Subject: New office scissors for our desk range

Hello,

We supply stationery to offices and want our own general-purpose scissors with soft-grip handles, for paper, thin card, tape and labels. We expect to sell 500,000 pairs a year and can pay 1.20 euros a pair, ex works.

They must fit the long compartment of our desk tray, so no more than 230 mm long and 90 mm wide when closed. Please keep them under 90 g.

An A4 sheet, 210 mm wide, should be cut across in three strokes, and the cut must be clean right to the tips. The blades should open to at least 60 degrees. New scissors should close empty with less than 3 N at the loops, yet stay where they are left.

The thumb needs clear room 20 mm across. Three fingers side by side take about 50 mm. Some people cut for an hour at a time, so the handles must be soft where the hand presses and must not slip. A strong hand will now and then squeeze with 100 N, sometimes on scissors that are already shut, and nothing may break or stay bent.

They lie in shared drawers, where people reach in without looking. We want no sharp points, and no bare cutting edge when they are closed.

They live indoors, get wiped with a damp cloth, and must not rust. Nobody will adjust or service them. After five years of daily use they should still cut, and the joint should not have worked loose.

Please send us a design we can take to production.

Regards,
Purchasing, desk products

# The design

**What the hand and the sheet ask for**

Three strokes across A4 mean at least 70 mm of cut per stroke. The heavy load is the 100 N squeeze. It acts in two ways: on a sheet, where it passes through the pivot to the edges, and on closed scissors, where it ends in a stop. The price at 500,000 a year pays for dies and moulds, but not for hand fitting.

**Blade length against leverage**

The tips lie 92 mm from the pivot, and the hand presses about 75 mm behind it. The force at the tips is then 75/92 = 0.8 of the hand's, and at mid-blade 75/46 = 1.6 times. Using up the 230 mm limit would put the tips at about 114 mm and cut the tip force to 0.66, for reach that nobody asked for. The shorter blade wins, at 208 mm overall.

The two edges pass about 7 mm to either side of the pivot, so they cross at one point that travels outwards as the blades close. Opened by 46 degrees they cross 15 mm from the pivot, which leaves a 77 mm stroke. The crossing angle falls to about 9 degrees at the tips.

**Steel blades, plastic loops**

Steel bows are the traditional answer. The two blades, about 3,200 mm² of 1.8 mm plate less holes and bevels, weigh about 43 g. Bows of 6 mm rod round these openings need some 260 mm of rod, or 57 g more. That passes 90 g before any soft cover, and forging and finishing them does not suit the price. So flat stamped blades run into moulded polypropylene handles.

The blades are stainless 420, which resists the damp cloth and can be hardened to about 50 HRC. Stainless 304 would not harden by heat treatment, and plain carbon steel would need a coating that the edge grinds away.

**Keeping the edges together to the tips**

Two flat blades would let paper fold between them. Each free blade therefore curves toward its mate in one arc from 12 mm past the pivot, by 0.5 mm at the tip, with 1 degree of twist so that the edge leads. The blades act as flat springs, and I estimate 2 to 4 N at the crossing point over most of the stroke. The edge is ground to 60 degrees, a bevel about 1 mm wide in plan.

**A joint that nobody adjusts**

A screw can be tightened, but it needs a thread, a lock and a hand setting on every pair, which the price rules out. A plain rivet is cheap, but its grip depends on the riveting stroke, and hundredths of a millimetre decide between stiff and slack.

I use a shoulder rivet. Its 4.05 mm shoulder seats on the lower blade, and the upper blade turns on it in a 4.2 mm hole. The shoulder is 2.725 mm long: blade 1.8, nylon washer 0.5, disc spring 0.3, and half of the spring's 0.25 mm travel. The spring keeps 0.125 mm either way for tolerance and wear, and presses with an estimated 80 N. The nylon keeps stainless from rubbing on stainless under the head.

With 100 N at 77 mm and a hard object 15 mm from the pivot, the cut takes 513 N and the pivot 613 N. On the 3 mm tenon that is 613/7.1 = 86 MPa in shear, and soft 304 yields at about 120. But the tenon also bends, as the middles of the two blades lie 1.8 mm apart, and an object nearer the pivot loads it more. Both must be worked out before release, and the tenon made thicker if it would yield.

**Getting the squeeze into the steel**

Each blade widens into a paddle inside the handle's shank, with two 3 mm holes that the plastic fills. In the thumb half the paddle ends only 14 mm short of the middle of the thumb's pad, and the loop is plastic alone.

The finger loop is longer. Its inner arm has a plastic section of about 6.3 x 10 mm, 25 mm from the middle of the fingers. Carrying the squeeze alone, it would see 2,500/66 = 38 MPa, against a yield of about 33 for plain polypropylene. The glass-filled grade of these handles would bear the 38 MPa alone, but a squeeze at the very back of the loop, about 48 mm from that section, makes 4,800/66 = 73 MPa of its 80. So the lower blade runs on as a 30 mm spur inside that arm. At 3.2 mm wide and 1.8 thick, the spur would see about 810 MPa if it took the whole 2,500 N mm, well below the yield of the hardened steel. The whole 4,800 would make about 1,560 MPa, more than it should bear, but spur and plastic bend together. By their stiffness I estimate that the spur takes 43% of it, or 670 MPa, and leaves the plastic about 41 MPa.

**Where the motion ends**

A lug on the finger shank meets a flat on the thumb shank about 40 mm behind the pivot, beside the paddles. A full squeeze on closed scissors puts 100 x 77/40 = 193 N there, and none of it reaches the edges.

The edges then overlap by 1.3 mm at the tips, and each blade covers the other's edge. All tip corners are rounded. Opening ends at 108 degrees, when the upper blade's back lies on a flat of the finger handle's nose.

**Soft where the hand presses**

The covers are thermoplastic elastomer of 45 Shore A, which bonds to polypropylene and also surrounds each hard ring. They are 2.3 mm thick under all three fingers and at the middle of the other pressing pads, and 0.8 mm on the other walls. With the finger opening 1.5 mm nearer the thumb, the hard ring would leave room for only 0.8 mm where the outer fingers lie. So the opening and the arm beyond it lie that much further out, which gives 0.8 + 1.5 = 2.3 mm there. Twelve ribs at 4.5 mm pitch are there to keep the fingers from slipping. The hard ring comes to the surface in small places, where the second mould can hold it central while the rubber flows.

**How the pieces are made**

- **Blades:** blanked from strip with their holes, set, hardened, ground and oiled. This asks for one thickness and rounded corners.
- **Handles:** polypropylene with 30% coupled glass fibre, injection moulded round the finished blades, parted on the blades' inner face, with 3 degrees of draft, and gated so that weld lines miss the most strained spots.
- **Grips:** a second moulding over the handles.
- **Rivet:** cold headed from 304 wire and polished.
- **Bought:** the nylon washer, 4.3 x 8.5 x 0.5 mm, and the disc spring, DIN 2093 B 8 x 4.2 x 0.3.

**Order of assembly**

Each blade gets its handle and then its grip. The thumb half is laid on the finger half. Washer, disc spring (rim down) and rivet go in from above, and the rivet's tail is spread under the lower blade. The pivot is oiled, and each pair makes a test cut.

**Check against the brief**

- **Length and width:** met, 208 x 81 mm.
- **Mass:** estimated at 76 g; to be weighed.
- **Stroke:** met, 77 mm. A clean cut to the tips is to be tested.
- **Opening:** met, 108 degrees.
- **Closing force:** to be tested. I estimate 2 N oiled, as delivered, but nearly 5 N if the pivot runs dry. Staying where left is also to be tested.
- **Room for the hand:** met for the thumb, about 24 mm clear. The finger opening is 58 mm long, but narrows toward its ends; to be tried on hands.
- **Softness:** met, with 2.3 mm of rubber under all three fingers and under the middle of the thumb. Hold against slipping is to be tested.
- **100 N squeeze:** to be tested. Pressed on its pad, the thumb loop reaches an estimated 28 MPa, and plain polypropylene yields at about 33. With the force at the very back of the loops that would leave no margin, and the thumb loop might yield. So both handles have 30% coupled glass fibre, and carry about 80 MPa. It costs a little more, and the rubber's bond to it must be tested.
- **Points and bare edges:** met. The tip corners are rounded by 0.5 to 4.8 mm, and the closed blades cover each other's edges.
- **Rust and five years' use:** to be tested.
- **Price:** not costed; makers' quotes have to be set against the 1.20 euros before any tools are ordered. Stamped blades, a rivet in place of a screw, and polypropylene serve it.

I accept some other weak spots. The pivot's 0.15 mm of play is generous, and scatter will give some pairs more. The spur is about nine times as long as it is wide, slender for blanking. The set is rolled before hardening and has to survive it, so some pairs will need correcting. The price doesn't pay for that by hand, so a trial batch has to show how many, and the rolling or hardening must improve if they are more than a few. The blades are already sharp when they go into the moulds, so grippers load and empty these, and whoever handles blades or halves between grinding and riveting wears cut-resistant gloves. Both are in place before the first blades are ground. The plastic is up to about 7.5 mm thick, which slows moulding and risks sink marks.

design.py (build123d, millimetres) builds the pieces and their assembly, and ends with product, the parts list, where each made piece names the folder of its shop programs. Its other words: bodies: what moves as one, the first standing still; joins: how the copies of a body hold; joints: a tree, each at 0 in the pose drawn; holds_by: the pair that keeps a setting, or hand, or load; lifted: off the floor for this move; flexible: thin and springy; stops: copies that meet at the end of a range; order: each copy with the way it comes from, and how far; show: about six seconds of the product at work; set: formed after fitting; yearly: how many are made in a year; spec: the ratings, loads, sizes and flows of such a product.

FILE: design.py
"""Office scissors: two stainless blades on a sprung shoulder rivet, glass-filled polypropylene handles, soft grips."""
import math
from collections import namedtuple

from build123d import *


# The pivot is at the origin, the tips point to +x, and the blades' inner faces meet on z = 0.

# Pivot. The rivet's shoulder seats on the lower blade and its tenon is spread tight in it. So the shoulder's length, not the
# riveter, presses the disc spring: by half its travel, to 80 N. The upper blade turns on the shoulder, under a nylon washer.
# The pivot is oiled, and the scissors close with about 2 N at the loops.
BLADE_T = 1.8
HEAD_D = 8.5
HEAD_H, HEAD_RIM, RIVET_R, NECK_R = 2, 0.5, 0.2, 0.1
PIVOT_D, PIVOT_PLAY = 4.2, 0.15
TENON_D, TAIL_D, TAIL_H = 3, 5, 1.2
WASHER_OD, WASHER_ID, WASHER_T = 8.5, 4.3, 0.5
DISC_OD, DISC_ID, DISC_T, DISC_CONE = 8, 4.2, 0.3, 0.25  # DIN 2093 B 8
SHOULDER_L = BLADE_T + WASHER_T + DISC_T + DISC_CONE / 2  # held to 0.03; the spring has 0.125 of travel left either way

# Blades. From SET_AT on, a free blade curves toward its mate in one arc, by SET at the tip, and twists so that its edge leads.
# The edges press together with 2 to 4 N right to the tips; closed, the blades touch at tips and pivot, and gape 0.17 between.
SET, SET_AT, TWIST = 0.5, 12, 1
EDGE_ANGLE = 60
TIP_X = 92
KEY_D = 3  # holes in the tangs, which the plastic fills
# The tangs are short paddles that fill the shanks and end where the loops begin, under 1.7 or more of plastic.
UPPER_TANG = [(-32, -5.5, 10), (-45, -5.6, 5), (-52, -8.3, 10), (-59.5, -10.5, 2), (-54, -16, 10), (-52.5, -23.7, 2),
              (-36, -15.2, 20), (-24, -9.7, 5)]
# The lower one runs on as a tapered spur in the finger loop's ribbed arm, under 1 or more of plastic, and carries the squeeze.
SPUR = [(-49, 5.3, 20), (-76, -0.3, 1.4), (-76.6, 2.7, 1.4), (-46.5, 9.1, 8)]
LOWER_TANG = [(-23, 4.6, 3), (-34, 3, 10), *SPUR, (-42, 13, 5), (-42.5, 23, 2), (-26, 15, 20), (-18, 9.6, 10)]
LOWER_EDGE, LOWER_RIDE = [(5.5, 6.4, 0), (91.7, 2.3, 0.8)], (-6, -8.3, 2)

# outline is a list of corners (x, y, radius); its first side, from heel to tip, is the cutting edge; side is that of z = 0.
Blade = namedtuple("Blade", "outline side hole keys")
UPPER = Blade(
    outline=[(5.5, -6.6, 0), (TIP_X, 1.8, 0.5), (91, 3.8, 1.8), (50, 6.9, 1500), (-9, 9, 2), (-16, 2, 25), (-24, -2.8, 25),
             *UPPER_TANG, (3.5, -7.9, 1)],
    side=1, hole=PIVOT_D, keys=[(-37, -11), (-44.5, -13)])
LOWER = Blade(
    outline=[*LOWER_EDGE, (91.5, -4, 4.8), (50, -6.8, 1500), LOWER_RIDE, (-15, 1.4, 10), *LOWER_TANG, (3.5, 8.3, 1)],
    side=-1, hole=TENON_D, keys=[(-29, 9.3), (-35.5, 11.5)])

# Handles
LOOP_T, LOOP_X, NOSE_T, NOSE_X = 12, -51, 7.5, -15  # two thicknesses, and where they hold
KNEE = 0.2  # the share of the shank's slope that is rounded off
DRAFT = 3
LEAN = math.tan(math.radians(DRAFT))
EDGE_ROLL = 3  # width of the rounded outer edge
SKIN, CROWN, PAD = 0.8, 1, 2.3  # rubber on the hard ring's walls, on its faces, and where the hand presses
RING_END_T, RING_END = 4.5, (-3, 14)  # the ring thins between these distances from the opening's end
STOP_T, STOP_R = 4.4, 1.2
STOP_LUG = [(-46.5, 3.4, 0), (-44.4, 1.4, 3), (-43.7, -2.6, 2), (-35, -2.3, 8), (-22, 4.5, 0), (-42, 6.5, 0)]
STOP_PAD = [(-30.2, -2.6, 1), (-120, -4.9, 0)]  # the line of the flat on the thumb shank, which the lug meets
RIBS, RIB_FIRST, RIB_PITCH, RIB_LEAN = 12, (-48, 14), 4.5, 18
RIB_R, RIB_PATH = 0.9, [(1.1, 0.58), (3, 0.8), (5.2, 0.72)]  # distance from the opening, and share of the crown's height

# outline and opening run anticlockwise; flare is the width of the slope round the opening; trim cuts off the nose; shank and
# patches are the borders of the places where the hard plastic comes to the surface; pads are the places where the hand presses,
# each with its reach; root is the middle of the tang, and the hard handle's own origin.
Handle = namedtuple("Handle", "outline opening flare trim shank patches pads root")
FINGER_BACK = [(-13, 13.5), (-24, 17), (-35, 21.8)]  # the shank's outer edge
FINGER = Handle(
    outline=[(-72, -1.5), (-60, 0.8), (-50, 2.8), (-42, 2), (-33, 1), (-24, 2.4), (-15, 2), (-7, 3), (-6, 9), *FINGER_BACK,
             (-44.5, 28.2), (-53.5, 34.2), (-62.5, 38), (-76, 40), (-88.5, 37), (-97, 33.5), (-105, 30), (-112, 23.5),
             (-115.7, 15), (-111, 5.7), (-103, 0.5), (-95, -3.2), (-87, -4.6)],
    opening=[(-64, 9.9), (-55, 11.1), (-48.3, 13.2), (-45.7, 17.5), (-50, 24.2), (-62, 29.8), (-76, 32.9), (-90, 29.1),
             (-100, 25.5), (-103.4, 18), (-100, 9.5), (-90.5, 5.1), (-80, 7.5), (-72, 9.3)],
    flare=5.5,
    trim=[(-11.9, 10.1, 0.5), (-21.8, 45, 0), (-120, 45, 0), (-120, -10, 0), (-40, -10, 0)],
    shank=[[(-44, 31), (-43.4, 26.5), (-40.5, 22), (-38.2, 15.5), (-41, 8), (-46, 5), (-48, 3), (-49, 0)], [(0, -10), (0, 35)]],
    patches=[[[(-90, 40), (-88.5, 37), (-86, 35.9), (-81, 36.1), (-74, 36.7), (-69, 39.5), (-67, 42.5)]],
             [[(-57, 40), (-62.5, 38), (-66, 35.2), (-63, 33.5), (-56, 32.8), (-53.5, 34.2), (-51, 37.5)]]],
    pads=[((-77, 8.5), 22), ((-60, 10.5), 22), ((-94, 5.6), 22), ((-69, 31.5), 16)], root=(-28, 9))
THUMB = Handle(
    outline=[(-63, -37.5), (-55, -31), (-49, -25.2), (-37, -18.2), (-23, -12), (-15, -7), (-16, -2), (-23, -1.8), (-31, -2),
             (-39, -2.2), (-46, -3), (-51, -5.4), (-56, -6.2), (-64, -5.3), (-74, -4.6), (-86, -7), (-96, -14),
             (-102.4, -24.5), (-97, -31.7), (-86, -38.2), (-74, -41.2)],
    opening=[(-70, -11), (-81, -13.5), (-87.5, -23), (-83, -31.7), (-75, -35.5), (-63, -31), (-57.5, -21.5), (-61, -14)],
    flare=8,
    trim=[(-20.7, -10.8, 1.2), *STOP_PAD, (-120, -45, 0), (-55, -45, 0)],
    shank=[[(-60, -3), (-58.7, -6.3), (-56.5, -8.2), (-50.5, -12), (-48.2, -17), (-49.2, -25), (-50, -29)], [(0, -30), (0, 5)]],
    patches=[[[(-72.2, -31), (-78.3, -43)], [(-71, -43), (-68.2, -31)]]],
    pads=[((-72, -11), 11)], root=(-37, -11))

# Closed, the lug meets the thumb shank and the edges overlap 1.3 at the tips, where each blade covers the other's edge.
# Wide open, the upper blade's back lies on a flat of the finger handle's nose.
CLOSED, OPEN = -0.5, 108
SQUEEZE = 100  # newtons, a hand's full force on the loops


def rounded(corners):
    """A flat face through corners (x, y, radius)."""
    with BuildSketch() as flat:
        with BuildLine():
            FilletPolyline([c[:2] for c in corners], radius=[c[2] for c in corners], close=True)
        make_face()
    return flat.face()


def drafted(corners, thick=2 * LOOP_T, edge_r=0):
    """A plate through corners, drafted both ways from the parting."""
    with BuildPart() as plate:
        extrude(rounded(corners), thick / 2, dir=(0, 0, 1))
        draft(plate.faces().sort_by(Axis.Z)[1:-1], Plane.XY, DRAFT)
        if edge_r:
            fillet(plate.faces().sort_by(Axis.Z)[-1].edges(), edge_r)
        mirror(about=Plane.XY)
    return plate.part


def zone(borders):
    """What lies left of the borders, right through a handle; its walls are drafted from the parting."""
    def level(z):
        lines = []
        for border in borders:
            line = Edge.make_spline([Vector(p) for p in border])
            left = [line.tangent_at(Vector(p)).rotate(Axis.Z, 90) for p in border]
            lines.append(Edge.make_spline([Vector(*p, z) + way * LEAN * abs(z) for p, way in zip(border, left)]))
        links = [Edge.make_line(a @ 1, b @ 0) for a, b in zip(lines, lines[1:] + lines[:1])]
        return Wire([edge for pair in zip(lines, links) for edge in pair])
    return Solid.make_loft([level(z) for z in (-LOOP_T, 0, LOOP_T)], ruled=True)


def closed(points):
    """A smooth closed curve through points."""
    way = (Vector(points[1]) - Vector(points[-1])).normalized()
    return Edge.make_spline([Vector(p) for p in points + points[:1]], tangents=[way, way], scale=False)


def blend(x, start, end):
    """Rises smoothly from 0 at start to 1 at end."""
    return math.sin(math.pi / 2 * min(max((x - start) / (end - start), 0), 1)) ** 2


def thickness(x):
    """The shanks swell evenly from their noses, and round off into the loops."""
    share = min((x - NOSE_X) / (LOOP_X - NOSE_X), 1 + KNEE)
    return NOSE_T + (LOOP_T - NOSE_T) * (share - max(share - 1 + KNEE, 0) ** 2 / (4 * KNEE))


def ring_thickness(handle, x):
    """The hard ring is high in the arms, which carry the squeeze, and thin at the loop's wide end."""
    return RING_END_T + (thickness(x) - 2 * CROWN - RING_END_T) * blend(x - min(handle.opening)[0], *RING_END)


def arch(handle, outer, inward, inner, ring):
    """Half a handle's section: a lead-in below the parting, the rounded outer edge, the crown, and the flare down to the opening."""
    outward, width = (outer - inner).normalized(), (outer - inner).length
    roll = EDGE_ROLL * math.tanh(0.45 * width / EDGE_ROLL)  # both are less where the loop is narrow
    flare = handle.flare * math.tanh(0.55 * width / handle.flare)
    if ring:
        pad = PAD - (PAD - SKIN) * min(blend((inner - Vector(at)).length, reach / 3, reach) for at, reach in handle.pads)
        outer, inner, roll, flare = outer + inward * SKIN, inner + outward * pad, roll - SKIN, flare - pad
    poles = []
    for p, rise in [(outer, 0), (outer + inward * LEAN * 2, 0.5), (outer + inward * roll / 3, 0.9), (outer + inward * roll, 1),
                    (inner + outward * flare, 1), (inner + outward * flare / 3, 0.8), (inner + outward * LEAN * 2, 0.45), (inner, 0)]:
        poles.append(p + Vector(0, 0, rise * (ring_thickness(handle, p.X) if ring else thickness(p.X)) / 2))
    return Wire([Edge.make_line(outer - Vector(0, 0, 1), outer), Edge.make_bspline(poles, [0, 0, 0, *range(6), 5, 5, 5], 3)])


def loop(handle, ring=False, count=100):
    """A handle's crowned body, lofted round its opening; with ring, the hard ring that lies under the rubber."""
    rim, opening, arches = closed(handle.outline), closed(handle.opening), []
    for k in range(count):
        before, spot, after = (rim @ ((k + step) / count % 1) for step in (-2, 0, 2))
        inner = opening.closest_points((before + spot + after) / 3)[0]
        arches.append(arch(handle, spot, (after - before).normalized().rotate(Axis.Z, 90), inner, ring))
    top = Shell.make_loft(arches + arches[:1]).faces().sort_by(Axis.Z)[-1]
    return Solid(Shell([top, top.mirror(Plane.XY)]))


def rib(k):
    """One of the beads that arch over the inner wall of the finger opening, evenly spaced and all leaning alike."""
    across, way = (Vector(1, 0).rotate(Axis.Z, angle - RIB_LEAN) for angle in (0, 90))
    line = Axis(Vector(RIB_FIRST) - across * RIB_PITCH * k, way)
    root = min(closed(FINGER.opening).find_intersection_points(line), key=way.dot)
    crown = Vector(0, 0, thickness(root.X) / 2)
    upper, lower = ([root - way * back + crown * rise * side for back, rise in RIB_PATH] for side in (1, -1))
    path = Edge.make_spline([*upper[::-1], root, *lower])
    return Solid.sweep(Face(Wire.make_circle(RIB_R, Plane(path @ 0, x_dir=across, z_dir=path % 0))), path)


def cutting_edge(blade):
    """Its heel and its tip."""
    return [Vector(corner[:2]) for corner in blade.outline[:2]]


def bow(blade):
    """The room between a blade's faces as it sits closed: flat up to SET_AT, then its arc, less what its mate bends back."""
    (heel, tip), sections = cutting_edge(blade), []
    for share in (k / 8 for k in range(9)):
        x = SET_AT + (TIP_X - SET_AT) * share
        lean = SET * share ** 2 - SET * share ** 1.5  # the free arc, less the bend of a tapered blade pressed at its tip
        edge = heel + (tip - heel) * (x - heel.X) / (tip.X - heel.X) - Vector(0, 0, blade.side * lean)
        across = Plane(edge, x_dir=Vector(0, blade.side).rotate(Axis.X, TWIST * share), z_dir=(1, 0, 0))
        sections.append(Wire.make_rect(TIP_X, BLADE_T, across.shift_origin(edge + across.y_dir * BLADE_T / 2)))
    return Solid.make_loft(sections) + Solid.extrude(Face(sections[0]), (-TIP_X, 0, 0))


def steel(blade):
    """A blade with its pivot hole, key holes, bevel and set."""
    heel, tip = cutting_edge(blade)
    along, run = (tip - heel).normalized(), BLADE_T / math.tan(math.radians(EDGE_ANGLE))
    with BuildPart() as plate:
        with BuildSketch():
            add(rounded(blade.outline))
            Circle(blade.hole / 2, mode=Mode.SUBTRACT)
            with Locations(blade.keys):
                Circle(KEY_D / 2, mode=Mode.SUBTRACT)
        extrude(amount=2 * BLADE_T, both=True)
        with BuildSketch(Plane(heel, x_dir=along.rotate(Axis.Z, 90 * blade.side), z_dir=along)):
            Polygon((-run, -BLADE_T), (2 * run, 2 * BLADE_T), (-run, 2 * BLADE_T), align=None)
        extrude(amount=TIP_X, dir=along, mode=Mode.SUBTRACT)
        add(bow(blade), mode=Mode.INTERSECT)
    return plate.part


def core(handle):
    """The hard plastic: the full body at the shank and the patches, and the ring that joins them."""
    with BuildPart() as hard:
        add(loop(handle))
        add(Compound([zone(borders) for borders in (handle.shank, *handle.patches)]), mode=Mode.INTERSECT)
        add(loop(handle, ring=True))
        add(drafted(handle.trim), mode=Mode.INTERSECT)
    return hard.part


def grip(handle, ribs=0):
    """The rubber: the full body and its ribs, less the shank, the patches and the hard ring."""
    with BuildPart() as soft:
        add([loop(handle), *map(rib, range(ribs))])
        add([zone(borders) for borders in (handle.shank, *handle.patches)], mode=Mode.SUBTRACT)
        add(loop(handle, ring=True), mode=Mode.SUBTRACT)
    return soft.part


def stop_lug():
    return drafted(STOP_LUG, STOP_T, STOP_R)


def make_upper_blade():
    return steel(UPPER)


def make_lower_blade():
    return steel(LOWER)


def make_thumb_handle():
    with BuildPart() as handle, Locations(-Vector(THUMB.root)):
        add(core(THUMB))
        add(make_upper_blade(), mode=Mode.SUBTRACT)
    return handle.part


def make_finger_handle():
    with BuildPart() as handle, Locations(-Vector(FINGER.root)):
        add(core(FINGER))
        add(stop_lug())
        add(make_lower_blade(), mode=Mode.SUBTRACT)
    return handle.part


def make_thumb_grip():
    return grip(THUMB)


def make_finger_grip():
    return grip(FINGER, RIBS)


def rivet_top():
    """The rivet above the lower blade: domed head and shoulder."""
    shoulder = (PIVOT_D - PIVOT_PLAY) / 2
    with BuildPart() as top:
        with BuildSketch(Plane.XZ) as half:
            with BuildLine():
                side = Polyline((0, SHOULDER_L + HEAD_H), (0, 0), (shoulder, 0), (shoulder, SHOULDER_L), (HEAD_D / 2, SHOULDER_L),
                                (HEAD_D / 2, SHOULDER_L + HEAD_RIM))
                TangentArc(side @ 0, side @ 1, tangent=(1, 0))
            make_face()
            fillet(half.vertices().group_by(Axis.X)[-1], RIVET_R)
            fillet(half.vertices().sort_by_distance((shoulder, SHOULDER_L))[0], NECK_R)
        revolve(axis=Axis.Z)
    return top.part


def make_rivet():
    """As set: the tenon fills the lower blade's hole, and its tail is spread under it."""
    with BuildPart() as rivet:
        with BuildSketch(Plane.XZ.shift_origin((0, 0, -BLADE_T))):
            with BuildLine():
                side = Polyline((0, -TAIL_H), (0, BLADE_T), (TENON_D / 2, BLADE_T), (TENON_D / 2, 0), (TAIL_D / 2, 0))
                TangentArc(side @ 0, side @ 1, tangent=(1, 0))
            make_face()
        revolve(axis=Axis.Z)
        add(rivet_top())
    return rivet.part


def make_pivot_washer():
    with BuildPart() as washer:
        with BuildSketch():
            Circle(WASHER_OD / 2)
            Circle(WASHER_ID / 2, mode=Mode.SUBTRACT)
        extrude(amount=WASHER_T)
    return washer.part


def make_disc_spring():
    """Unloaded, its rim down on the washer; the rivet's head presses its middle down."""
    with BuildPart() as disc:
        with BuildSketch(Plane.XZ):
            Polygon((DISC_OD / 2, 0), (DISC_OD / 2, DISC_T), (DISC_ID / 2, DISC_CONE + DISC_T), (DISC_ID / 2, DISC_CONE), align=None)
        revolve(axis=Axis.Z)
    return disc.part


SLANT = max((thickness(x) / 2 - BLADE_T) / (TIP_X - x) for x in range(2 * LOOP_X, NOSE_X))
LIE = Pos(0, 0, BLADE_T + SLANT * TIP_X) * Rot(0, 0, 90) * Rot(0, math.degrees(SLANT), 0)
PIVOT, UP = list(LIE.position), list(Plane(LIE).z_dir)
FINGERS_AT, THUMB_AT = (list((LIE * Pos(handle.pads[0][0])).position) for handle in (FINGER, THUMB))

if __name__ == "__main__":
    assembly = Compound(children=[
        LIE * make_lower_blade(),  # Lower blade-1
        LIE * Pos(FINGER.root) * make_finger_handle(),  # Finger handle-1
        LIE * make_finger_grip(),  # Finger grip-1
        LIE * make_upper_blade(),  # Upper blade-1
        LIE * Pos(THUMB.root) * make_thumb_handle(),  # Thumb handle-1
        LIE * make_thumb_grip(),  # Thumb grip-1
        LIE * Pos(0, 0, BLADE_T) * make_pivot_washer(),  # Pivot washer-1
        LIE * Pos(0, 0, BLADE_T + WASHER_T) * make_disc_spring(),  # Disc spring-1
        LIE * make_rivet(),  # Rivet-1
    ])

product = {
    "name": "Office scissors with soft grips",
    "yearly": 500000,
    "pieces": {
        "Lower blade": {"folder": "lower_blade", "material": "stainless steel 420", "finish": "stainless steel"},
        "Upper blade": {"folder": "upper_blade", "material": "stainless steel 420", "finish": "stainless steel"},
        "Finger handle": {"folder": "finger_handle", "material": "PP-GF30", "finish": "white plastic"},
        "Thumb handle": {"folder": "thumb_handle", "material": "PP-GF30", "finish": "white plastic"},
        "Finger grip": {"folder": "finger_grip", "material": "TPE", "finish": "#3d6fb0 plastic"},
        "Thumb grip": {"folder": "thumb_grip", "material": "TPE", "finish": "#3d6fb0 plastic"},
        "Rivet": {"folder": "rivet", "material": "stainless steel 304", "finish": "polished stainless steel", "set": True},
        "Disc spring": {"bought": "stainless disc spring DIN 2093 B, 8 x 4.2 x 0.3, 110 N", "material": "stainless spring steel 301",
                        "finish": "stainless steel", "grams": 0.09, "flexible": True},
        "Pivot washer": {"bought": "nylon thrust washer 4.3 x 8.5 x 0.5", "material": "PA6", "finish": "black plastic", "grams": 0.02},
    },
    "bodies": {"finger half": ["Lower blade-1", "Finger handle-1", "Finger grip-1", "Rivet-1", "Disc spring-1", "Pivot washer-1"],
               "thumb half": ["Upper blade-1", "Thumb handle-1", "Thumb grip-1"]},
    "joins": [["Finger handle-1", "Lower blade-1", "overmould"], ["Finger grip-1", "Finger handle-1", "overmould"],
              ["Thumb handle-1", "Upper blade-1", "overmould"], ["Thumb grip-1", "Thumb handle-1", "overmould"],
              ["Rivet-1", "Lower blade-1", "stake"]],
    # The hand picks the scissors up to cut; the pivot washer's friction keeps them where they are left.
    "joints": [{"name": "open", "type": "hinge", "on": "finger half", "moves": "thumb half", "at": PIVOT, "axis": UP,
                "range": [CLOSED, OPEN], "lifted": True, "holds_by": ["Pivot washer-1", "Upper blade-1"]}],
    "stops": [{"joint": "open", "at": CLOSED, "between": ["Thumb handle-1", "Finger handle-1"]},
              {"joint": "open", "at": OPEN, "between": ["Upper blade-1", "Finger handle-1"]}],
    "order": [{"put": ["Lower blade-1"]},
              {"put": ["Finger handle-1"], "from": UP, "travel": 15},
              {"put": ["Finger grip-1"], "from": UP, "travel": 15},
              {"group": "thumb half", "steps": [{"put": ["Upper blade-1"]},
                                                {"put": ["Thumb handle-1"], "from": UP, "travel": 15},
                                                {"put": ["Thumb grip-1"], "from": UP, "travel": 15}]},
              {"put": ["@thumb half"], "from": UP, "travel": 20},
              {"put": ["Pivot washer-1"], "from": UP, "travel": 10},
              {"put": ["Disc spring-1"], "from": UP, "travel": 10},
              {"put": ["Rivet-1"], "from": UP, "travel": 15}],
    "spec": {"size": [81, 208, None],
             "loads": [{"joint": "open", "newtons": SQUEEZE},
                       {"on": "Finger grip-1", "newtons": SQUEEZE, "way": [1, 0, 0], "at": FINGERS_AT},
                       {"on": "Thumb grip-1", "newtons": SQUEEZE, "way": [-1, 0, 0], "at": THUMB_AT}]},
    "show": [{"move": {"open": 60}, "seconds": 1.4}, {"move": {"open": CLOSED}, "seconds": 1.2},
             {"move": {"open": 35}, "seconds": 0.8}, {"move": {"open": CLOSED}, "seconds": 0.8},
             {"move": {"open": 35}, "seconds": 0.8}, {"move": {"open": 0}, "seconds": 0.8}],
}
